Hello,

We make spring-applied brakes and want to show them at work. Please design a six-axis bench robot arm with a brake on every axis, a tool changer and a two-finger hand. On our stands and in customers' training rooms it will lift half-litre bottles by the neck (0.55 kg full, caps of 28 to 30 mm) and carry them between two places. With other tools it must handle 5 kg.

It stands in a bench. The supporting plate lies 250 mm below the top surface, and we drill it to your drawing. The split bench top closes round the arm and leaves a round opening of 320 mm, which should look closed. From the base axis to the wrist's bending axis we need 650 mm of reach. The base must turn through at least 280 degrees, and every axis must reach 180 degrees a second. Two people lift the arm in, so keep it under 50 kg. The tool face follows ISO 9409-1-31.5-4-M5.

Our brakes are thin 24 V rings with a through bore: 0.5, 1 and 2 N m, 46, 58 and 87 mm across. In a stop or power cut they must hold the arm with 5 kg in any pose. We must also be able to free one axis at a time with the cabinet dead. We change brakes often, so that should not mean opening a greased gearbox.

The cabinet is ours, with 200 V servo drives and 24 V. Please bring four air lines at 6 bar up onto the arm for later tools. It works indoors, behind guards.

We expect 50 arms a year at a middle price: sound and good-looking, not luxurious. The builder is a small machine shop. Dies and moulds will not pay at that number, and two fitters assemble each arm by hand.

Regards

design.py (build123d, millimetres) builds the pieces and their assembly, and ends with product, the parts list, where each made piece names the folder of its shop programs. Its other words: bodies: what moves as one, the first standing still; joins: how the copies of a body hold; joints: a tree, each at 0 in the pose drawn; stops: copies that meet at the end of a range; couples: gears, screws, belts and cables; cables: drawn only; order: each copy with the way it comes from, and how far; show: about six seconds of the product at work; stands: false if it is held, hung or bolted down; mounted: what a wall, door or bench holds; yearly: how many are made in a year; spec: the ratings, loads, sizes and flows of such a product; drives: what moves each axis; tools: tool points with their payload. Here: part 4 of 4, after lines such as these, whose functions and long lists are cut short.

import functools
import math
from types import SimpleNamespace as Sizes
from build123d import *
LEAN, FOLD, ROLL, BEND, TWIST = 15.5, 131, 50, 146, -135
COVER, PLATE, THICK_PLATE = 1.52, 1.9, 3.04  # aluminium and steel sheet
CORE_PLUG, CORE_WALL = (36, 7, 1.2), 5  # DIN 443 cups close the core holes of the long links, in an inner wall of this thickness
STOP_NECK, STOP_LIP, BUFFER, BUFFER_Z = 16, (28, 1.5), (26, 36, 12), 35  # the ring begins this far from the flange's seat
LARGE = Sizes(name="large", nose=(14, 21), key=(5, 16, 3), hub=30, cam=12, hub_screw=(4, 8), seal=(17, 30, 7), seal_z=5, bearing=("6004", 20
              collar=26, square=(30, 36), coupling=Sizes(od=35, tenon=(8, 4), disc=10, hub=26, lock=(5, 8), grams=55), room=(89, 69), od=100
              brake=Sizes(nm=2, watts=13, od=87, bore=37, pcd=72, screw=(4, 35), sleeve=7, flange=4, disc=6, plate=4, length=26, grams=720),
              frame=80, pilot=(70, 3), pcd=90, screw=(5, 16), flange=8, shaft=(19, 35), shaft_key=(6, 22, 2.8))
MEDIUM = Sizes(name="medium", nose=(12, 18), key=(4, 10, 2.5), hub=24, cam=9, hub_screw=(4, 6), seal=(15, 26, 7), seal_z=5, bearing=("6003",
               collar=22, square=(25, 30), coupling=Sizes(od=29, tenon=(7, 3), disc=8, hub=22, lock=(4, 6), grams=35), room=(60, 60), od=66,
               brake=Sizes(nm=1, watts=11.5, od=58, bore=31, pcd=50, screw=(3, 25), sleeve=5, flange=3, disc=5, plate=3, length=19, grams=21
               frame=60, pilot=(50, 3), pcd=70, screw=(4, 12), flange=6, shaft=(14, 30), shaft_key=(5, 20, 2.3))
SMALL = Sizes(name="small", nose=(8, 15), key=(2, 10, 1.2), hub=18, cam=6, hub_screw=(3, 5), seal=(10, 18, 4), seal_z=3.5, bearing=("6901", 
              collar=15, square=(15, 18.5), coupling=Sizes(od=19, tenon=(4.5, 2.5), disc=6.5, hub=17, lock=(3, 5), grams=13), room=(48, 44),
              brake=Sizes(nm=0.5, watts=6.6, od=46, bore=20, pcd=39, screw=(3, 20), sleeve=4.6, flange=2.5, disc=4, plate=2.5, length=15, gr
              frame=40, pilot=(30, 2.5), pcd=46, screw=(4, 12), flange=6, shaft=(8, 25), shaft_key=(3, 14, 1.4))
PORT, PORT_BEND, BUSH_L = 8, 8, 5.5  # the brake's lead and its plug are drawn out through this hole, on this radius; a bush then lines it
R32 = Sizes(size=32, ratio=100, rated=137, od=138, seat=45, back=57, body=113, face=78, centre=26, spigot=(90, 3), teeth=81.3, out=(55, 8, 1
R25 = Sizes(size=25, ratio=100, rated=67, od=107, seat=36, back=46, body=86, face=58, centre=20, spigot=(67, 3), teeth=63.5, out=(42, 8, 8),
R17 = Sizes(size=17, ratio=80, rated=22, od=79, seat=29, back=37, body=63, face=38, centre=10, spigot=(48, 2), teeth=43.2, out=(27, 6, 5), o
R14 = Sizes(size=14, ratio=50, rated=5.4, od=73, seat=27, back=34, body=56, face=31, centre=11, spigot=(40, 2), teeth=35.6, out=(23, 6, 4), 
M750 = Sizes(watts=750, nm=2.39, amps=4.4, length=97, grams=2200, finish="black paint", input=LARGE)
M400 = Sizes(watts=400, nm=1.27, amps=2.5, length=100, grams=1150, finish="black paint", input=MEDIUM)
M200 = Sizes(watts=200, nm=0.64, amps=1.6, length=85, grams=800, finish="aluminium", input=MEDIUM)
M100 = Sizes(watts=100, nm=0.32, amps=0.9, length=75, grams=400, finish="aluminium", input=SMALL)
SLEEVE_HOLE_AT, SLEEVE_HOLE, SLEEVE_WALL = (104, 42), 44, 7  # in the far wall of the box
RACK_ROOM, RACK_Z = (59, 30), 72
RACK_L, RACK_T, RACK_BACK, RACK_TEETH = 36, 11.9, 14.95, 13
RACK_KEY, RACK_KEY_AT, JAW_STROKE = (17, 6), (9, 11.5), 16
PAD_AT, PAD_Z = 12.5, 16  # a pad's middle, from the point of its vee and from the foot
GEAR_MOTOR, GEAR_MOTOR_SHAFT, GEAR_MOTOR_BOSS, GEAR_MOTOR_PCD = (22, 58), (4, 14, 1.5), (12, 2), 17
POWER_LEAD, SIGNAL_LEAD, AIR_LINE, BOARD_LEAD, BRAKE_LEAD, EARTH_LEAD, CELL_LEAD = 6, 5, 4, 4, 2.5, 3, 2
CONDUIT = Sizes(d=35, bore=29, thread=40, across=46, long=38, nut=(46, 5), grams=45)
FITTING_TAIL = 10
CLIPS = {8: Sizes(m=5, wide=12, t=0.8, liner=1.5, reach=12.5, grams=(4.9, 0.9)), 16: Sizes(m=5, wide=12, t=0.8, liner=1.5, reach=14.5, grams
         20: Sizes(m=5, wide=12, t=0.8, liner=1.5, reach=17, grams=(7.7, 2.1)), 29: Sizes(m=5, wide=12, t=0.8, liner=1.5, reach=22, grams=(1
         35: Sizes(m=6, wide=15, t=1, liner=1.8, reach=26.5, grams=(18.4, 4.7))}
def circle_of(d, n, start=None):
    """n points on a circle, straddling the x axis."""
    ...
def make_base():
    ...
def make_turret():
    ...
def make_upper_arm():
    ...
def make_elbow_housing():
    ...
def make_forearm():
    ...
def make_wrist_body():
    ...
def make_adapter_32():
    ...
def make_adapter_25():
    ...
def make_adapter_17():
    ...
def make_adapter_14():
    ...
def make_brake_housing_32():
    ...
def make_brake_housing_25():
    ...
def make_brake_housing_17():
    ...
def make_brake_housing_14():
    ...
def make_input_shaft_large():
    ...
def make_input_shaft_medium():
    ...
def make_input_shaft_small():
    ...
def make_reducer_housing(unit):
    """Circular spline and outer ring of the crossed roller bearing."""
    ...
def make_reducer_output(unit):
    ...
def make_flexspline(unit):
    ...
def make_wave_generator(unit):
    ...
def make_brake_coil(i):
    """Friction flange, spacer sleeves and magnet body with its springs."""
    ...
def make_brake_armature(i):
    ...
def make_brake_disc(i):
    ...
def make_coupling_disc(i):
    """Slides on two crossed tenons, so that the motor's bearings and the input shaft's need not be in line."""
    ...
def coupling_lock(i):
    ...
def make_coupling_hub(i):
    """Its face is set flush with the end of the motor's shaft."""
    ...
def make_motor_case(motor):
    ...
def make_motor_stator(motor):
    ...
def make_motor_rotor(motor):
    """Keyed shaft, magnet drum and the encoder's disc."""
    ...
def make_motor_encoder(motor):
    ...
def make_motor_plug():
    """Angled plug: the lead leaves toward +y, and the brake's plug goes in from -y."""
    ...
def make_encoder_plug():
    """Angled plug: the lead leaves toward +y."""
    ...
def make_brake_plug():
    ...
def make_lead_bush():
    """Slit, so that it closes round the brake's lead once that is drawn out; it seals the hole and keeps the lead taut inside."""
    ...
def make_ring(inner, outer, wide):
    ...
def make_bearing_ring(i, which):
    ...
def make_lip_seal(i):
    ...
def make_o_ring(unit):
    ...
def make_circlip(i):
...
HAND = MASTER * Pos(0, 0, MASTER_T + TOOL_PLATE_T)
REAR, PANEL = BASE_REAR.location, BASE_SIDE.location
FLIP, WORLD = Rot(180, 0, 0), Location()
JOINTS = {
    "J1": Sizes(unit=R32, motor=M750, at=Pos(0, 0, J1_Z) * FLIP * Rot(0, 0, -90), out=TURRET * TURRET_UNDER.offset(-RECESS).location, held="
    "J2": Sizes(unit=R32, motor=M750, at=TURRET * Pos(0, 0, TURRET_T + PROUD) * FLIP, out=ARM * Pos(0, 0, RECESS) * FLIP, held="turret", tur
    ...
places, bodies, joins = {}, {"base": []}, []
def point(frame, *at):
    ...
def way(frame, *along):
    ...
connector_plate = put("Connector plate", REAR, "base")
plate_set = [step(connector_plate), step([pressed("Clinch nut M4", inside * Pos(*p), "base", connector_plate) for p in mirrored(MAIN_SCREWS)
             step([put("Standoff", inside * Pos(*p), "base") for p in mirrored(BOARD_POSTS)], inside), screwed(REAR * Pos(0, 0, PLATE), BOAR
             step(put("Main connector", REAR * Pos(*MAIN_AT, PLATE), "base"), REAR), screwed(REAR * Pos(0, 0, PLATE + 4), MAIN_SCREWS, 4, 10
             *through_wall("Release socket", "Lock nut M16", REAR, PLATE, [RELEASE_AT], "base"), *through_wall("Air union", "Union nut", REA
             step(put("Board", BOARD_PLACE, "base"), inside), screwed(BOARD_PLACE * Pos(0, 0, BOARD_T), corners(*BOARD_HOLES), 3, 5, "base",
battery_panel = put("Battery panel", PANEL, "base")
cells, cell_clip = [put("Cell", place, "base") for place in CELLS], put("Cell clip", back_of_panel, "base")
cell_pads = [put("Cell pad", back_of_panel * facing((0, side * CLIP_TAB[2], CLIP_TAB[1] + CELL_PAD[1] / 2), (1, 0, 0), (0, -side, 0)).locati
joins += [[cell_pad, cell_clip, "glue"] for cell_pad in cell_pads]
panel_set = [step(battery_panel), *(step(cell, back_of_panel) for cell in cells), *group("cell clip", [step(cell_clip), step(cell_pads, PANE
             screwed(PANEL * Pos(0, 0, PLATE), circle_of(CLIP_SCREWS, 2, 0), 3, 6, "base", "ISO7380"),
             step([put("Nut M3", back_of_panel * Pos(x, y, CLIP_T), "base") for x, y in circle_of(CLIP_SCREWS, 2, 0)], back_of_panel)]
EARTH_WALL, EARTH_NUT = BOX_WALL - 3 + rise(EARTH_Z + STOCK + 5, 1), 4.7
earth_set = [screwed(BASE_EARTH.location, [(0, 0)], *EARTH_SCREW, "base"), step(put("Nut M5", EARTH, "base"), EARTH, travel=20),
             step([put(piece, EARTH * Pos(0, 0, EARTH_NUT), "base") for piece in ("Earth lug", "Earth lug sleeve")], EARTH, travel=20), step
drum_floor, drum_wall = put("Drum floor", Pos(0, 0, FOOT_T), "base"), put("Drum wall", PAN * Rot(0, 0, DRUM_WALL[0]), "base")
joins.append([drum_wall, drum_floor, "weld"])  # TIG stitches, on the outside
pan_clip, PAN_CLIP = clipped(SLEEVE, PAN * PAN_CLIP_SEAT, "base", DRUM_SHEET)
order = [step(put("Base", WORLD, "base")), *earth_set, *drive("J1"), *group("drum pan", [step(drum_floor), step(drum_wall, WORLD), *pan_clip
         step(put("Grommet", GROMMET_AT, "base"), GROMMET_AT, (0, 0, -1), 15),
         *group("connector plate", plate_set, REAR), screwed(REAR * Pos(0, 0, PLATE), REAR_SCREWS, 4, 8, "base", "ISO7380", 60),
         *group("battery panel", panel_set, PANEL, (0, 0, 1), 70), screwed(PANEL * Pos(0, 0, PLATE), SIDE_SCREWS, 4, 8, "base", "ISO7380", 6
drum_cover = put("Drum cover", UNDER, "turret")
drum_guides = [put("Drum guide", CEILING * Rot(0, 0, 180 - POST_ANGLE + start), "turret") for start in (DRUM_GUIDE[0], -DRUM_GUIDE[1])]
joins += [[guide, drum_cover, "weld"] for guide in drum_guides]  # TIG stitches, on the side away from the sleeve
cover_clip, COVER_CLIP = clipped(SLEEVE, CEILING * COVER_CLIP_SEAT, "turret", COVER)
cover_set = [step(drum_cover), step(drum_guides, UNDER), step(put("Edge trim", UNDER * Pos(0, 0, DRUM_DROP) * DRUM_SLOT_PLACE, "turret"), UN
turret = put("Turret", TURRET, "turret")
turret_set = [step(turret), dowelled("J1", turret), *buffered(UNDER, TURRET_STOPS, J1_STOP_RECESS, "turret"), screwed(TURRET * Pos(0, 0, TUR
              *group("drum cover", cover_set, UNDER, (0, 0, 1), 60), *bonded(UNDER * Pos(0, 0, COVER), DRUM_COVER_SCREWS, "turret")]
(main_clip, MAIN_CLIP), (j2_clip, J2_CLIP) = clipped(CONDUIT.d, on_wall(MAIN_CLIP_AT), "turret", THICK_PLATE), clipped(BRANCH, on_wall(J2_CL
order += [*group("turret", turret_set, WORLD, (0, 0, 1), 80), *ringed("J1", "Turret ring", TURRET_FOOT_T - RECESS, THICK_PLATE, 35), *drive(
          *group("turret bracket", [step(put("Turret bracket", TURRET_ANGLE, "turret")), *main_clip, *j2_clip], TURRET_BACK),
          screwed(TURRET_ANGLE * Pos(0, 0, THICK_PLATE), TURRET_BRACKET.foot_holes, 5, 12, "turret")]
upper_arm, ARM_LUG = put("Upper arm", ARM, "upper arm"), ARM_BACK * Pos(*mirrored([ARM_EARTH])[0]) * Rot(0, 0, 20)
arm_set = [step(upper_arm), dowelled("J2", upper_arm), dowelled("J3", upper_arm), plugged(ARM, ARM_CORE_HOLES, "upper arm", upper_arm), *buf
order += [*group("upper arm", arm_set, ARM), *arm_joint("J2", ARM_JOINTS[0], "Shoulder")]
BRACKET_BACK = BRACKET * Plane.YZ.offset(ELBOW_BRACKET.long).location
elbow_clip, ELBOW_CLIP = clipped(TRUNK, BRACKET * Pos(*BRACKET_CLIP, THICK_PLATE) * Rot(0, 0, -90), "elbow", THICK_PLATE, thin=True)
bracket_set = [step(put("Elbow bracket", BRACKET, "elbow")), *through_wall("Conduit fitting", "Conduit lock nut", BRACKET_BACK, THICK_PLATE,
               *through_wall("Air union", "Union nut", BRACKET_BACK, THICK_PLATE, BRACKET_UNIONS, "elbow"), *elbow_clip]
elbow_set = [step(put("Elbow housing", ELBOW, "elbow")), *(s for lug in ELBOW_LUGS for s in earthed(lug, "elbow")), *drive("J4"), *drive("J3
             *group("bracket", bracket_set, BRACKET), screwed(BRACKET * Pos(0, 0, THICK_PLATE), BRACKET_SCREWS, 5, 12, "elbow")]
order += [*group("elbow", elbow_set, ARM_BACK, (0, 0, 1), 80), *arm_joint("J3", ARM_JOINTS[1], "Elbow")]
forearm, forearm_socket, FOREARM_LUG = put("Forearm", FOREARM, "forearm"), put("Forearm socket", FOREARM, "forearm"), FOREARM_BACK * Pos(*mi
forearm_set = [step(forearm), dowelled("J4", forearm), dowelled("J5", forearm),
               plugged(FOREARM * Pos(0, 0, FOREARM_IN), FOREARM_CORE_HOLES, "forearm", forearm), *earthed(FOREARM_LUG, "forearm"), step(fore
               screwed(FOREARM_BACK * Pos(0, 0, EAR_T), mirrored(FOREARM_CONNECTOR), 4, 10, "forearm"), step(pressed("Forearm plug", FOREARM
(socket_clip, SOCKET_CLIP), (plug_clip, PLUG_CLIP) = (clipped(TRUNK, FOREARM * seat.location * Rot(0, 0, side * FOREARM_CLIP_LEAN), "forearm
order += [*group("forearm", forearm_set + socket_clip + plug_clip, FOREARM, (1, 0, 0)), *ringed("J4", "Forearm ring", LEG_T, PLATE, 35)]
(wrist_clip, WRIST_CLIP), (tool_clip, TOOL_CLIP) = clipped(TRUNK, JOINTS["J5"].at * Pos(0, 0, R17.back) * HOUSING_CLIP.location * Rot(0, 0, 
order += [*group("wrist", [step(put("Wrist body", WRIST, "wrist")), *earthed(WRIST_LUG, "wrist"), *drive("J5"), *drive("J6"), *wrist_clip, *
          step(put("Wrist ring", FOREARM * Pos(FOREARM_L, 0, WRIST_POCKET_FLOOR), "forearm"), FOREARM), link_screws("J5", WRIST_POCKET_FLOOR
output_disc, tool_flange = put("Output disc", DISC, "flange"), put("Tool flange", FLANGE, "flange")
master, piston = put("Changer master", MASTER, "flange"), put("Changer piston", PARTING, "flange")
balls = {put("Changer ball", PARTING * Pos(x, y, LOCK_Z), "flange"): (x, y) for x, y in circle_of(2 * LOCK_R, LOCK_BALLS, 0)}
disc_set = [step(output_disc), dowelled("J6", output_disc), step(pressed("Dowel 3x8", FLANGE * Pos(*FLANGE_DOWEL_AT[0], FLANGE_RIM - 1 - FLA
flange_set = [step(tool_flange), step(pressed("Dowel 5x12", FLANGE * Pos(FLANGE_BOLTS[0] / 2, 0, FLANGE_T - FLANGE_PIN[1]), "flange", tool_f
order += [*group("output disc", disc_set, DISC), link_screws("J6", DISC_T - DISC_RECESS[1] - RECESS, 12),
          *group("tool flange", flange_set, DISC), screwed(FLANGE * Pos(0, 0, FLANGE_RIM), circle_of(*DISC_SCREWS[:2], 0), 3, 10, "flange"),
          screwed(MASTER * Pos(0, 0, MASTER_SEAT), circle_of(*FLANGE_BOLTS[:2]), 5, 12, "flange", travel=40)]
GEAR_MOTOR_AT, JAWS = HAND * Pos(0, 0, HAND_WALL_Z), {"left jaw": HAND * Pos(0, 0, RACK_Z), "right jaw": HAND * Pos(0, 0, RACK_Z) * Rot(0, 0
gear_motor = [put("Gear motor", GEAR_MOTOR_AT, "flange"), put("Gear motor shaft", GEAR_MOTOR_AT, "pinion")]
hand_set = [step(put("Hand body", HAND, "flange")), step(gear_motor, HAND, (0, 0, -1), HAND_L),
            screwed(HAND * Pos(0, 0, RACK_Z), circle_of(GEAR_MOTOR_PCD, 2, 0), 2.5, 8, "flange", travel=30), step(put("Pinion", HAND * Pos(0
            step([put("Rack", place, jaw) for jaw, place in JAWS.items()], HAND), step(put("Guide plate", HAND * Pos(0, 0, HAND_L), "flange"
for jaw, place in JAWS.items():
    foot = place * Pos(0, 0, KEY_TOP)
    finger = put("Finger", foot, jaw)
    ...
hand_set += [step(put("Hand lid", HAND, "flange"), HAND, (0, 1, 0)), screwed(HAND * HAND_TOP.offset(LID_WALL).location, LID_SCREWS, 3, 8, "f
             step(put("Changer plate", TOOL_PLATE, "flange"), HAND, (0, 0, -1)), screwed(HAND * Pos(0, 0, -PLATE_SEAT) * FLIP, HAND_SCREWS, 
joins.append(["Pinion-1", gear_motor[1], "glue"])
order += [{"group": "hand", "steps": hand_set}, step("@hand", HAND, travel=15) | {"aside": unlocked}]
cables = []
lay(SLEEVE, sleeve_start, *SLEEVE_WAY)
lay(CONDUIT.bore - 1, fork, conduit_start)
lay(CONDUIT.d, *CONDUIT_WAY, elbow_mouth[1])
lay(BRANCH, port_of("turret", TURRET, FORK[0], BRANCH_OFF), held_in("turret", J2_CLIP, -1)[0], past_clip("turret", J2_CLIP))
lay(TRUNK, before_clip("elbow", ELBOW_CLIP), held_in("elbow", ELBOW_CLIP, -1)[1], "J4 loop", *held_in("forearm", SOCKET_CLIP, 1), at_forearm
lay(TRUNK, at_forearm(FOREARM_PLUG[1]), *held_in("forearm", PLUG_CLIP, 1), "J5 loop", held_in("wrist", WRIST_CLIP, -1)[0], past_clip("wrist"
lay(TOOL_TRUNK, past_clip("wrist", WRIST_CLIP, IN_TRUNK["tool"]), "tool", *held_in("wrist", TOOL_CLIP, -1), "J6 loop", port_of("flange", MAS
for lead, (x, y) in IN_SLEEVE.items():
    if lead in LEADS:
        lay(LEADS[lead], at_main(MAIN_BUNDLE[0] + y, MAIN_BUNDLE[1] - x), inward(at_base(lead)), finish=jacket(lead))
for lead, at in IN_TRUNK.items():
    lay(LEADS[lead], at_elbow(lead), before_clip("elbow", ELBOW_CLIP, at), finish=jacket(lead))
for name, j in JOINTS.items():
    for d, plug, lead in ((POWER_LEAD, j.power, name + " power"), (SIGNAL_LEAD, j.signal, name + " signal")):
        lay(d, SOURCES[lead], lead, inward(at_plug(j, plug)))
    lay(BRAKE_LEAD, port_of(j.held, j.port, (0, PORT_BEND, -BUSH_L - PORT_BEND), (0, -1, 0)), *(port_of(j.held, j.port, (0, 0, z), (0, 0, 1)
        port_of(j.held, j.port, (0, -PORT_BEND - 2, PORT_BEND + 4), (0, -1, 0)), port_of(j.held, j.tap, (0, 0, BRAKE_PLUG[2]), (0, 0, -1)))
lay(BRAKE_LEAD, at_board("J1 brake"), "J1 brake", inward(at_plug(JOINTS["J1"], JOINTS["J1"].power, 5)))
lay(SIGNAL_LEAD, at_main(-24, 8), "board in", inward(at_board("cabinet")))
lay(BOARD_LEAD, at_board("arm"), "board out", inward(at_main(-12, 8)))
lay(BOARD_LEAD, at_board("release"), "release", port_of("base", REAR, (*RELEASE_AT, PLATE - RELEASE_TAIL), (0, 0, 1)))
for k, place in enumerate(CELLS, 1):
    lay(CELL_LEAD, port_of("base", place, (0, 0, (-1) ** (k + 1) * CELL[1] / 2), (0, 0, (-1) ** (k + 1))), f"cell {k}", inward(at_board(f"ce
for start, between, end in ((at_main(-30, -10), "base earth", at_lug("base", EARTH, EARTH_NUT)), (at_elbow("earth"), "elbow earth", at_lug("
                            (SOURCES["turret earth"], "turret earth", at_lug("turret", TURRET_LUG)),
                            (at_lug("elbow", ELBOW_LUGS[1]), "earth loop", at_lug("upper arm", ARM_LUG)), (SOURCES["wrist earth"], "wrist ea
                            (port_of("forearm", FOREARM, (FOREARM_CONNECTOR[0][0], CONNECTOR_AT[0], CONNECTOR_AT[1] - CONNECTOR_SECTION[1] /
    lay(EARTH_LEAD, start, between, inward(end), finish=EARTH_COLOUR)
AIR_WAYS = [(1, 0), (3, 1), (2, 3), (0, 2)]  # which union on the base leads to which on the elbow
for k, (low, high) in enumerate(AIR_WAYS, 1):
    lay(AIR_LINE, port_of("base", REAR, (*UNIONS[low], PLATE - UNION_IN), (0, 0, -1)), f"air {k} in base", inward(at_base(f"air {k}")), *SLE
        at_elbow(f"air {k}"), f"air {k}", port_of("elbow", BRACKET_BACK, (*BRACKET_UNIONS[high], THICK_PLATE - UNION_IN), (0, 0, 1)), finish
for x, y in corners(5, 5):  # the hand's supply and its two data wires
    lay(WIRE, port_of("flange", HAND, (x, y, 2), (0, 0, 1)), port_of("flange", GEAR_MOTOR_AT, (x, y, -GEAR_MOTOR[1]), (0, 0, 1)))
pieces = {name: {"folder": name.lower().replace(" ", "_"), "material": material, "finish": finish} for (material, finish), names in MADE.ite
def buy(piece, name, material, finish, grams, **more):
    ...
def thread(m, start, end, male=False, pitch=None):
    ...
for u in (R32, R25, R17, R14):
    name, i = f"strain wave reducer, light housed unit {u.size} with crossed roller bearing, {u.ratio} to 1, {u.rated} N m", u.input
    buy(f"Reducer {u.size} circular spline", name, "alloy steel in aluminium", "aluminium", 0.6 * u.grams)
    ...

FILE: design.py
for i in (LARGE, MEDIUM, SMALL):
    b = i.brake
    name = f"thin hollow spring-applied brake {b.nm} N m, 24 V {b.watts} W, {b.od} x {b.length}"
    for part, material, finish, share in (("coil", "steel and copper", "zinc steel", 0.72), ("armature", "steel", "blackened steel", 0.2), ("disc", "friction lining", "brown", 0.08)):
        buy(f"Brake {i.name} {part}", name, material, finish, share * b.grams)
    pieces |= {f"Bearing {i.bearing[0]} {ring} ring": {"bought": f"BEARING {i.bearing[0]}"} for ring in ("inner", "outer")}
    buy(f"Circlip {i.bearing[1]}", f"shaft circlip DIN 471 {i.bearing[1]} x {i.circlip[1]}", "spring steel", "blackened steel", i.bearing[1] / 18, flexible=True)
    buy(f"Lip seal {i.seal[0]}", "rotary shaft seal {} x {} x {}, type A, fkm".format(*i.seal), "rubber FKM", "brown rubber", i.seal[1] * i.seal[2] / 30)
    c = i.coupling
    name = f"Oldham coupling {c.od}: acetal disc and one hub, bored {i.shaft[0]} with keyway"
    buy(f"Coupling {i.name} hub", name, "aluminium", "aluminium", 0.85 * c.grams, threads=[thread(c.lock[0], *(tuple(coupling_lock(i).offset(r).origin) for r in ((c.od - i.shaft[0]) / 2, 0)))])
    buy(f"Coupling {i.name} disc", name, "acetal (POM)", "black plastic", 0.15 * c.grams)
    buy(f"Key {i.key[0]}x{i.key[1]}", f"parallel key DIN6885 A {i.key[0]} x {i.key[0]} x {i.key[1]}, steel C45", "steel C45", "bright steel", i.key[0] ** 2 * i.key[1] * 0.0073)
for m in (M750, M400, M200, M100):
    name = f"AC servo motor {m.watts} W, 200 V {m.amps} A, {m.nm} N m, frame {m.input.frame}, with 23-bit absolute encoder"
    for part, material, finish, share in (("case", "aluminium", m.finish, 0.22), ("stator", "copper on silicon steel", "copper", 0.48), ("rotor", "steel with neodymium magnets", "bright steel", 0.25), ("encoder", "PBT-GF30", "black plastic", 0.05)):
        buy(f"Motor {m.watts} W {part}", name, material, finish, share * m.grams)
for name in places:
    kind, _, size = name.rpartition(" ")
    if standard := {"Screw": "ISO4762", "Button screw": "ISO7380", "Set screw": "ISO4026", "Dowel": "ISO2338", "Nut": "ISO4032", "Thin nut": "ISO4035", "Clinch nut": "CLINCH"}.get(kind):
        pieces[name] = {"bought": f"{standard} {size}"} | ({"finish": "blackened steel"} if kind in ("Screw", "Set screw") else {})
pieces["Button screw M5x8"]["finish"] = "stainless steel"
buy("Motor plug", "keyed servo motor power plug, angled and latched, 250 V 10 A, with tap for the brake", "PA6-GF30", "#d8c9a0 plastic", 9)
buy("Encoder plug", "round keyed encoder plug, angled and latched, 7 poles, 30 V", "PA6-GF30", "black plastic", 6)
buy("Brake plug", "keyed and latched plug, 2 poles, 30 V 3 A", "PA6", "black plastic", 0.5)
buy("Lead bush", f"slit cable bush for a hole of {PORT} and a lead of {BRAKE_LEAD}", "rubber NBR", "black rubber", 0.3)
buy("Main connector", "heavy-duty bulkhead connector 16B with two latches, 72 crimp contacts 250 V 10 A and earth", "aluminium", "grey paint", 240)
buy("Conduit fitting", f"swivel fitting M{CONDUIT.thread} x 1.5 for corrugated conduit {CONDUIT.d}", "PA6", "black plastic", CONDUIT.grams, threads=[thread(CONDUIT.thread, (0, 0, 0), (0, 0, -FITTING_TAIL), True, 1.5)])
for piece, m, (across, high), grams in (("Conduit lock nut", CONDUIT.thread, CONDUIT.nut, 26.5), ("Lock nut M16", RELEASE_THREAD, RELEASE_NUT, 2.8)):
    buy(piece, f"hex lock nut M{m}x1.5, {across} across flats, {high} high", "brass", "nickel", grams, threads=[thread(m, (0, 0, 0), (0, 0, high), pitch=1.5)])
buy("Grommet", f"rubber grommet for a {SLEEVE_HOLE} mm hole, {SLEEVE_WALL} mm wall", "rubber EPDM", "black rubber", 4)
buy("Edge trim", "edge protection U-profile for 1.5 mm sheet, cut to length", "rubber EPDM", "black rubber", 3.5)
buy("Release socket", "potted flange socket with flying leads, A-coded M12, 8 poles, 30 V 2 A", "brass, nickel plated", "nickel", 21, threads=[thread(RELEASE_THREAD, (0, 0, 0), (0, 0, -RELEASE_TAIL), True, 1.5)])
for d, c in CLIPS.items():
    name = f"cushioned loop clamp for a bundle of {d}, steel band {c.wide} wide with EPDM sleeve, M{c.m} hole {c.reach} from its axis"
    buy(f"P-clip {d} band", name, "zinc steel", "zinc steel", c.grams[0])
    buy(f"P-clip {d} liner", name, "rubber", "black rubber", c.grams[1])
buy("Air union", "push-in bulkhead union M12 x 1 for 4 mm tube, 10 bar", "brass", "nickel", 14, threads=[thread(UNION_THREAD, (0, 0, 0), (0, 0, 2 - UNION_IN), True, 1)])
buy("Union nut", "lock nut M12 x 1, 14 across flats", "brass", "nickel", 1.5, threads=[thread(UNION_THREAD, (0, 0, 0), (0, 0, 3), pitch=1)])
buy("Earth washer", "serrated lock washer DIN 6798 A 5.3", "spring steel", "zinc steel", 0.3)
buy("Earth lug", "crimp ring terminal M5, blue, 1.5-2.5 mm2", "copper, tinned", "tin", 0.8)
buy("Earth lug sleeve", pieces["Earth lug"]["bought"], "pvc", "blue plastic", 0.1)
buy("Standoff", "hexagon standoff M3 x 8, female-female, 5.5 across flats, brass", "brass", "brass", 1.4, threads=[thread(3, (0, 0, z), (0, 0, STANDOFF_DEPTH)) for z in (0, STANDOFF_L)])
buy("Cell", "lithium thionyl chloride primary cell ER14505, 3.6 V, with leads and plug", "steel", "#1c62b8 plastic", 19)
buy("Buffer", "urethane ring {} x {} x {}, 90 Shore A".format(*BUFFER), "polyurethane rubber", "black plastic", 7)
buy("Core plug", f"core plug DIN 443 {CORE_PLUG[0]}, steel, zinc plated", "steel", "zinc steel", 15)
buy("Forearm socket", "in-line connector socket, 36 poles, 250 V 5 A, with foot", "PA6", "white plastic", 18)
buy("Forearm plug", "in-line connector plug, 36 poles, 250 V 5 A, with hood", "PA6", "white plastic", 20)
CHANGER_NAME = "tool changer master 62 for 10 kg and 25 N m, 75 N m in a stop: ball lock, shut by spring and opened by 24 V, with two unequal drive pins, nine contacts and angled cable gland"
for part, material, finish, grams in (("master", "aluminium with steel spigot and copper coil", "aluminium", 190), ("piston", "hardened steel", "bright steel", 19), ("ball", "bearing steel", "bright steel", 0.5)):
    buy(f"Changer {part}", CHANGER_NAME, material, finish, grams)
buy("Changer plate", "tool changer plate 62, with hardened socket for the ball lock and nine contacts", "steel", "bright steel", 190)
GEAR_MOTOR_NAME = "planetary gear motor 22 mm, 24 V 0.5 A, 45 rpm, 0.5 N m, with spring-applied brake, encoder and driver"
buy("Gear motor", GEAR_MOTOR_NAME, "steel and zinc", "steel", 110, threads=[thread(2.5, (x, y, 0), (x, y, -5)) for x, y in circle_of(GEAR_MOTOR_PCD, 2, 0)])
buy("Gear motor shaft", GEAR_MOTOR_NAME, "steel C45", "steel", 2)

AXES = {
    "J1": ("base", "turret", way(WORLD, 0, 0, 1), (-160, 160), 137, 333, 270),
    "J2": ("turret", "upper arm", way(ARM, 0, 0, 1), (LEAN - 120, LEAN + 120), 137, 333, 202),
    "J3": ("upper arm", "elbow", way(ARM, 0, 0, 1), (-20 - FOLD, 150 - FOLD), 67, 157, 270),
    "J4": ("elbow", "forearm", way(FOREARM, 1, 0, 0), (-160 - ROLL, 160 - ROLL), 45, 56, 324),
    "J5": ("forearm", "wrist", way(FOREARM, 0, 0, 1), (-145 - BEND, 150 - BEND), 17, 43, 324),
    "J6": ("wrist", "flange", way(DISC, 0, 0, 1), (-360 - TWIST, 360 - TWIST), 5.4, 18, 324),
}
# Weight and payload ask 122 N m of J2, 58 of J3 and 15 of J4 and J5; their brakes hold 200, 100, 100 and 40. Stronger brakes would overload the reducers' bearings in a power cut.
# The crossed roller bearings of J1 to J6 take a tilt of 313, 313, 156, 156, 64 and 41 N m running, and 1000, 1000, 468, 468, 160 and 106 at rest.
#   Weight and payload ask 136, 28, 29, 44, 15 and 9, and the controller limits acceleration to stay under the running figures. In a stop the drives brake no harder than the brakes do.
#   A stop or power cut with the arm stretched, 5 kg at the tool point, and J1 and J2 at full speed gives 500, 370, 215, 180, 65 and 40: a static safety of 2 to 2.7. The changer then bears 30 N m.
joints, couples, drives = [], [], []
for name, (on, moves, axis, limits, rated, peak, speed) in AXES.items():
    j = JOINTS[name]
    joints += [{"name": name, "type": "hinge", "on": on, "moves": moves, "at": point(j.at, 0, 0, 0), "axis": axis, "range": list(limits)},
               {"name": name + " rotor", "type": "hinge", "on": j.held, "moves": name + " rotor", "at": point(j.at, 0, 0, j.unit.back), "axis": axis}]
    couples.append({"follows": name + " rotor", "drive": name, "ratio": j.unit.ratio * (-1 if j.held == on else 1), "between": [j.wave, j.flexspline], "unit": True})
    drives.append({"joint": name, "by": [j.stator, j.rotor], "rated": rated, "peak": peak, "speed": speed, "brake": True})
# The vees open to 50 and take caps of 27 to 33 on their four pads, with the lips under the neck's ring. Of the 35 N at each rack, friction leaves 26 N with the guides greased
# and 20 N dry: the pads then hold 34 N, twice what 0.7 kg asks when J1 swings at full speed. The 5 kg are the flange's rating, for other tools.
GRIP = math.degrees(JAW_STROKE / 2 / PINION_R)
joints.append({"name": "grip", "type": "hinge", "on": "flange", "moves": "pinion", "at": point(HAND, 0, 0, RACK_Z), "axis": way(HAND, 0, 0, -1), "range": [-GRIP, GRIP]})
drives.append({"joint": "grip", "by": gear_motor, "rated": 0.5, "peak": 1, "speed": 270, "brake": True})
stops = []
for k, (jaw, place) in enumerate(JAWS.items(), 1):
    joints.append({"name": jaw, "type": "slide", "on": "flange", "moves": jaw, "at": point(place, *RACK_KEY_AT, RACK_T), "axis": way(place, 1, 0, 0), "range": [-JAW_STROKE / 2, JAW_STROKE / 2]})
    couples.append({"follows": jaw, "drive": "grip", "ratio": math.radians(PINION_R), "between": [f"Rack-{k}", "Pinion-1"]})
    stops += [{"joint": jaw, "at": end * JAW_STROKE / 2, "between": [f"Rack-{k}", "Guide plate-1"]} for end in (-1, 1)]


def copies(piece, shape):
    return [place * shape for place in places[piece]]


if __name__ == "__main__":
    assembly = Compound(children=[
        *copies("Base", make_base()),  # Base
        *copies("Turret", make_turret()),  # Turret
        *copies("Upper arm", make_upper_arm()),  # Upper arm
        *copies("Elbow housing", make_elbow_housing()),  # Elbow housing
        *copies("Forearm", make_forearm()),  # Forearm
        *copies("Wrist body", make_wrist_body()),  # Wrist body
        *copies("Adapter 14", make_adapter_14()),  # Adapter 14
        *copies("Adapter 17", make_adapter_17()),  # Adapter 17
        *copies("Adapter 25", make_adapter_25()),  # Adapter 25
        *copies("Adapter 32", make_adapter_32()),  # Adapter 32
        *copies("Bearing 6003 inner ring", make_bearing_ring(MEDIUM, "inner")),  # Bearing 6003 inner ring
        *copies("Bearing 6003 outer ring", make_bearing_ring(MEDIUM, "outer")),  # Bearing 6003 outer ring
        *copies("Bearing 6004 inner ring", make_bearing_ring(LARGE, "inner")),  # Bearing 6004 inner ring
        *copies("Bearing 6004 outer ring", make_bearing_ring(LARGE, "outer")),  # Bearing 6004 outer ring
        *copies("Bearing 6901 inner ring", make_bearing_ring(SMALL, "inner")),  # Bearing 6901 inner ring
        *copies("Bearing 6901 outer ring", make_bearing_ring(SMALL, "outer")),  # Bearing 6901 outer ring
        *copies("Brake housing 14", make_brake_housing_14()),  # Brake housing 14
        *copies("Brake housing 17", make_brake_housing_17()),  # Brake housing 17
        *copies("Brake housing 25", make_brake_housing_25()),  # Brake housing 25
        *copies("Brake housing 32", make_brake_housing_32()),  # Brake housing 32
        *copies("Brake large armature", make_brake_armature(LARGE)),  # Brake large armature
        *copies("Brake large coil", make_brake_coil(LARGE)),  # Brake large coil
        *copies("Brake large disc", make_brake_disc(LARGE)),  # Brake large disc
        *copies("Brake medium armature", make_brake_armature(MEDIUM)),  # Brake medium armature
        *copies("Brake medium coil", make_brake_coil(MEDIUM)),  # Brake medium coil
        *copies("Brake medium disc", make_brake_disc(MEDIUM)),  # Brake medium disc
        *copies("Brake small armature", make_brake_armature(SMALL)),  # Brake small armature
        *copies("Brake small coil", make_brake_coil(SMALL)),  # Brake small coil
        *copies("Brake small disc", make_brake_disc(SMALL)),  # Brake small disc
        *copies("Brake plug", make_brake_plug()),  # Brake plug
        *copies("Lead bush", make_lead_bush()),  # Lead bush
        *copies("Circlip 12", make_circlip(SMALL)),  # Circlip 12
        *copies("Circlip 17", make_circlip(MEDIUM)),  # Circlip 17
        *copies("Circlip 20", make_circlip(LARGE)),  # Circlip 20
        *copies("Coupling large disc", make_coupling_disc(LARGE)),  # Coupling large disc
        *copies("Coupling large hub", make_coupling_hub(LARGE)),  # Coupling large hub
        *copies("Coupling medium disc", make_coupling_disc(MEDIUM)),  # Coupling medium disc
        *copies("Coupling medium hub", make_coupling_hub(MEDIUM)),  # Coupling medium hub
        *copies("Coupling small disc", make_coupling_disc(SMALL)),  # Coupling small disc
        *copies("Coupling small hub", make_coupling_hub(SMALL)),  # Coupling small hub
        *copies("Dowel 3x8", make_dowel(3, 8)),  # Dowel 3x8
        *copies("Dowel 4x10", make_dowel(4, 10)),  # Dowel 4x10
        *copies("Dowel 5x12", make_dowel(5, 12)),  # Dowel 5x12
        *copies("Input shaft large", make_input_shaft_large()),  # Input shaft large
        *copies("Input shaft medium", make_input_shaft_medium()),  # Input shaft medium
        *copies("Input shaft small", make_input_shaft_small()),  # Input shaft small
        *copies("Key 2x10", make_key(SMALL)),  # Key 2x10
        *copies("Key 4x10", make_key(MEDIUM)),  # Key 4x10
        *copies("Key 5x16", make_key(LARGE)),  # Key 5x16
        *copies("Lip seal 10", make_lip_seal(SMALL)),  # Lip seal 10
        *copies("Lip seal 15", make_lip_seal(MEDIUM)),  # Lip seal 15
        *copies("Lip seal 17", make_lip_seal(LARGE)),  # Lip seal 17
        *copies("Motor 100 W case", make_motor_case(M100)),  # Motor 100 W case
        *copies("Motor 100 W encoder", make_motor_encoder(M100)),  # Motor 100 W encoder
        *copies("Motor 100 W rotor", make_motor_rotor(M100)),  # Motor 100 W rotor
        *copies("Motor 100 W stator", make_motor_stator(M100)),  # Motor 100 W stator
        *copies("Motor 200 W case", make_motor_case(M200)),  # Motor 200 W case
        *copies("Motor 200 W encoder", make_motor_encoder(M200)),  # Motor 200 W encoder
        *copies("Motor 200 W rotor", make_motor_rotor(M200)),  # Motor 200 W rotor
        *copies("Motor 200 W stator", make_motor_stator(M200)),  # Motor 200 W stator
        *copies("Motor 400 W case", make_motor_case(M400)),  # Motor 400 W case
        *copies("Motor 400 W encoder", make_motor_encoder(M400)),  # Motor 400 W encoder
        *copies("Motor 400 W rotor", make_motor_rotor(M400)),  # Motor 400 W rotor
        *copies("Motor 400 W stator", make_motor_stator(M400)),  # Motor 400 W stator
        *copies("Motor 750 W case", make_motor_case(M750)),  # Motor 750 W case
        *copies("Motor 750 W encoder", make_motor_encoder(M750)),  # Motor 750 W encoder
        *copies("Motor 750 W rotor", make_motor_rotor(M750)),  # Motor 750 W rotor
        *copies("Motor 750 W stator", make_motor_stator(M750)),  # Motor 750 W stator
        *copies("Motor plug", make_motor_plug()),  # Motor plug
        *copies("Encoder plug", make_encoder_plug()),  # Encoder plug
        *copies("O-ring 40", make_o_ring(R14)),  # O-ring 40
        *copies("O-ring 48", make_o_ring(R17)),  # O-ring 48
        *copies("O-ring 67", make_o_ring(R25)),  # O-ring 67
        *copies("O-ring 90", make_o_ring(R32)),  # O-ring 90
        *copies("Reducer 14 circular spline", make_reducer_housing(R14)),  # Reducer 14 circular spline
        *copies("Reducer 14 flexspline", make_flexspline(R14)),  # Reducer 14 flexspline
        *copies("Reducer 14 output", make_reducer_output(R14)),  # Reducer 14 output
        *copies("Reducer 14 wave generator", make_wave_generator(R14)),  # Reducer 14 wave generator
        *copies("Reducer 17 circular spline", make_reducer_housing(R17)),  # Reducer 17 circular spline
        *copies("Reducer 17 flexspline", make_flexspline(R17)),  # Reducer 17 flexspline
        *copies("Reducer 17 output", make_reducer_output(R17)),  # Reducer 17 output
        *copies("Reducer 17 wave generator", make_wave_generator(R17)),  # Reducer 17 wave generator
        *copies("Reducer 25 circular spline", make_reducer_housing(R25)),  # Reducer 25 circular spline
        *copies("Reducer 25 flexspline", make_flexspline(R25)),  # Reducer 25 flexspline
        *copies("Reducer 25 output", make_reducer_output(R25)),  # Reducer 25 output
        *copies("Reducer 25 wave generator", make_wave_generator(R25)),  # Reducer 25 wave generator
        *copies("Reducer 32 circular spline", make_reducer_housing(R32)),  # Reducer 32 circular spline
        *copies("Reducer 32 flexspline", make_flexspline(R32)),  # Reducer 32 flexspline
        *copies("Reducer 32 output", make_reducer_output(R32)),  # Reducer 32 output
        *copies("Reducer 32 wave generator", make_wave_generator(R32)),  # Reducer 32 wave generator
        *copies("Connector plate", make_connector_plate()),  # Connector plate
        *copies("Clinch nut M4", make_clinch_nut(4)),  # Clinch nut M4
        *copies("Main connector", make_main_connector()),  # Main connector
        *copies("Conduit fitting", make_conduit_fitting(CONDUIT)),  # Conduit fitting
        *copies("Conduit lock nut", make_nut(CONDUIT.thread, *CONDUIT.nut)),  # Conduit lock nut
        *copies("Release socket", make_release_socket()),  # Release socket
        *copies("Lock nut M16", make_nut(RELEASE_THREAD, *RELEASE_NUT)),  # Lock nut M16
        *copies("Air union", make_air_union()),  # Air union
        *copies("Union nut", make_nut(UNION_THREAD, 14, 3)),  # Union nut
        *copies("Standoff", make_standoff_standoff()),  # Standoff
        *copies("Board", make_board()),  # Board
        *copies("Battery panel", make_battery_panel()),  # Battery panel
        *copies("Cell", make_cell()),  # Cell
        *copies("Cell clip", make_cell_clip()),  # Cell clip
        *copies("Cell pad", make_cell_pad()),  # Cell pad
        *copies("Nut M3", make_nut(3, 5.5, 2.4)),  # Nut M3
        *copies("Nut M5", make_nut(5, 8, EARTH_NUT)),  # Nut M5
        *copies("Nut M6", make_nut(6, 10, 5.2)),  # Nut M6
        *copies("Thin nut M5", make_nut(5, 8, 2.5)),  # Thin nut M5
        *copies("Earth washer", make_ring(*EARTH_WASHER)),  # Earth washer
        *copies("Earth lug", make_lug_terminal()),  # Earth lug
        *copies("Earth lug sleeve", make_lug_sleeve()),  # Earth lug sleeve
        *copies("Drum floor", make_drum_floor()),  # Drum floor
        *copies("Drum wall", make_drum_wall()),  # Drum wall
        *copies("Drum cover", make_drum_cover()),  # Drum cover
        *copies("Drum guide", make_drum_guide()),  # Drum guide
        *copies("Grommet", make_grommet()),  # Grommet
        *copies("Edge trim", make_edge_trim()),  # Edge trim
        *copies("Buffer", make_buffer()),  # Buffer
        *copies("Stop pin", make_stop_pin()),  # Stop pin
        *copies("Core plug", make_core_plug()),  # Core plug
        *copies("Elbow bracket", make_elbow_bracket()),  # Elbow bracket
        *copies("Turret bracket", make_turret_bracket()),  # Turret bracket
        *copies("P-clip 8 band", make_clip_band(8)),  # P-clip 8 band
        *copies("P-clip 8 liner", make_clip_liner(8)),  # P-clip 8 liner
        *copies("P-clip 16 band", make_clip_band(16)),  # P-clip 16 band

        *copies("P-clip 16 liner", make_clip_liner(16)),  # P-clip 16 liner
        *copies("P-clip 20 band", make_clip_band(20)),  # P-clip 20 band
        *copies("P-clip 20 liner", make_clip_liner(20)),  # P-clip 20 liner
        *copies("P-clip 29 band", make_clip_band(29)),  # P-clip 29 band
        *copies("P-clip 29 liner", make_clip_liner(29)),  # P-clip 29 liner
        *copies("P-clip 35 band", make_clip_band(35)),  # P-clip 35 band
        *copies("P-clip 35 liner", make_clip_liner(35)),  # P-clip 35 liner
        *copies("Turret ring", make_turret_ring()),  # Turret ring
        *copies("Forearm ring", make_forearm_ring()),  # Forearm ring
        *copies("Shoulder ring", make_shoulder_ring()),  # Shoulder ring
        *copies("Shoulder hub", make_shoulder_hub()),  # Shoulder hub
        *copies("Elbow ring", make_elbow_ring()),  # Elbow ring
        *copies("Elbow hub", make_elbow_hub()),  # Elbow hub
        *copies("Forearm socket", make_forearm_socket()),  # Forearm socket
        *copies("Forearm plug", make_forearm_plug()),  # Forearm plug
        *copies("Wrist ring", make_wrist_ring()),  # Wrist ring
        *copies("Tool flange", make_tool_flange()),  # Tool flange
        *copies("Output disc", make_output_disc()),  # Output disc
        *copies("Changer master", make_changer_master()),  # Changer master
        *copies("Changer piston", make_changer_piston()),  # Changer piston
        *copies("Changer ball", make_changer_ball()),  # Changer ball
        *copies("Gear motor", make_gear_motor()),  # Gear motor
        *copies("Gear motor shaft", make_gear_motor_shaft()),  # Gear motor shaft
        *copies("Hand body", make_hand_body()),  # Hand body
        *copies("Pinion", make_pinion()),  # Pinion
        *copies("Rack", make_rack()),  # Rack
        *copies("Guide plate", make_guide_plate()),  # Guide plate
        *copies("Finger", make_finger()),  # Finger
        *copies("Finger pad", make_finger_pad()),  # Finger pad
        *copies("Finger lip", make_finger_lip()),  # Finger lip
        *copies("Hand lid", make_hand_lid()),  # Hand lid
        *copies("Changer plate", make_changer_plate()),  # Changer plate
        *copies("Button screw M3x5", make_screw("ISO7380", 3, 5)),  # Button screw M3x5
        *copies("Button screw M3x6", make_screw("ISO7380", 3, 6)),  # Button screw M3x6
        *copies("Button screw M3x8", make_screw("ISO7380", 3, 8)),  # Button screw M3x8
        *copies("Button screw M4x8", make_screw("ISO7380", 4, 8)),  # Button screw M4x8
        *copies("Button screw M5x8", make_screw("ISO7380", 5, 8)),  # Button screw M5x8
        *copies("Button screw M5x10", make_screw("ISO7380", 5, 10)),  # Button screw M5x10
        *copies("Screw M2.5x8", make_screw("ISO4762", 2.5, 8)),  # Screw M2.5x8
        *copies("Screw M3x10", make_screw("ISO4762", 3, 10)),  # Screw M3x10
        *copies("Screw M3x20", make_screw("ISO4762", 3, 20)),  # Screw M3x20
        *copies("Screw M3x25", make_screw("ISO4762", 3, 25)),  # Screw M3x25
        *copies("Screw M4x10", make_screw("ISO4762", 4, 10)),  # Screw M4x10
        *copies("Screw M4x12", make_screw("ISO4762", 4, 12)),  # Screw M4x12
        *copies("Screw M4x20", make_screw("ISO4762", 4, 20)),  # Screw M4x20
        *copies("Screw M4x25", make_screw("ISO4762", 4, 25)),  # Screw M4x25
        *copies("Screw M4x35", make_screw("ISO4762", 4, 35)),  # Screw M4x35
        *copies("Screw M5x8", make_screw("ISO4762", 5, 8)),  # Screw M5x8
        *copies("Screw M5x10", make_screw("ISO4762", 5, 10)),  # Screw M5x10
        *copies("Screw M5x12", make_screw("ISO4762", 5, 12)),  # Screw M5x12
        *copies("Screw M5x16", make_screw("ISO4762", 5, 16)),  # Screw M5x16
        *copies("Screw M5x25", make_screw("ISO4762", 5, 25)),  # Screw M5x25
        *copies("Screw M5x30", make_screw("ISO4762", 5, 30)),  # Screw M5x30
        *copies("Screw M5x35", make_screw("ISO4762", 5, 35)),  # Screw M5x35
        *copies("Screw M6x12", make_screw("ISO4762", 6, 12)),  # Screw M6x12
        *copies("Screw M6x30", make_screw("ISO4762", 6, 30)),  # Screw M6x30
        *copies("Screw M6x35", make_screw("ISO4762", 6, 35)),  # Screw M6x35
        *copies("Screw M8x25", make_screw("ISO4762", 8, 25)),  # Screw M8x25
        *copies("Screw M8x35", make_screw("ISO4762", 8, 35)),  # Screw M8x35
        *copies("Screw M10x35", make_screw("ISO4762", 10, 35)),  # Screw M10x35
        *copies("Set screw M3x5", make_screw("ISO4026", 3, 5)),  # Set screw M3x5
        *copies("Set screw M4x6", make_screw("ISO4026", 4, 6)),  # Set screw M4x6
        *copies("Set screw M4x8", make_screw("ISO4026", 4, 8)),  # Set screw M4x8
        *copies("Set screw M5x8", make_screw("ISO4026", 5, 8)),  # Set screw M5x8
    ])

product = {
    "name": "Six-axis bench robot arm, 5 kg, with brakes on all axes, tool changer and two-finger hand",
    "yearly": 50,
    "pieces": pieces, "bodies": bodies, "joins": joins, "joints": joints, "couples": couples, "stops": stops, "drives": drives, "cables": cables, "order": order,
    "tools": [{"on": "Tool flange-1", "at": point(HAND, 0, 0, RACK_Z + KEY_TOP + PAD_Z), "payload_kg": 5}],
    "stands": False, "mounted": ["Base-1"],
    "show": [{"move": {"J1": 35, "J2": 12, "J3": -36, "J4": -50, "J5": -56, "grip": 60}, "seconds": 1.3},
             {"move": {"J2": 21, "J3": -28, "J5": -73}, "seconds": 0.5},
             {"move": {"grip": -47}, "seconds": 0.4},
             {"move": {"J2": 12, "J3": -36, "J5": -56}, "seconds": 0.5},
             {"move": {"J1": -130, "J6": 180}, "seconds": 1.3},
             {"move": {"J2": 21, "J3": -28, "J5": -73}, "seconds": 0.5},
             {"move": {"grip": 60}, "seconds": 0.4},
             {"move": {"J1": 0, "J2": 0, "J3": 0, "J4": 0, "J5": 0, "J6": 0, "grip": 0}, "seconds": 1.4}],
    "spec": {"grams": 43000, "volts": 200,
             "flows": [{"of": "air", "bar": 6, "in": point(REAR, *UNIONS[low], PLATE + UNION_OUT - 1), "out": point(BRACKET_BACK, *BRACKET_UNIONS[high], THICK_PLATE + UNION_OUT - 1), "bore": 2.5} for low, high in AIR_WAYS],
             "loads": [{"on": "Tool flange-1", "newtons": 50, "way": [0, 0, -1]}],
             "work": [{"drive": "grip", "by": "motor", "out": "left jaw", "travel": JAW_STROKE, "newtons": 20, "rated": 500}]},
}
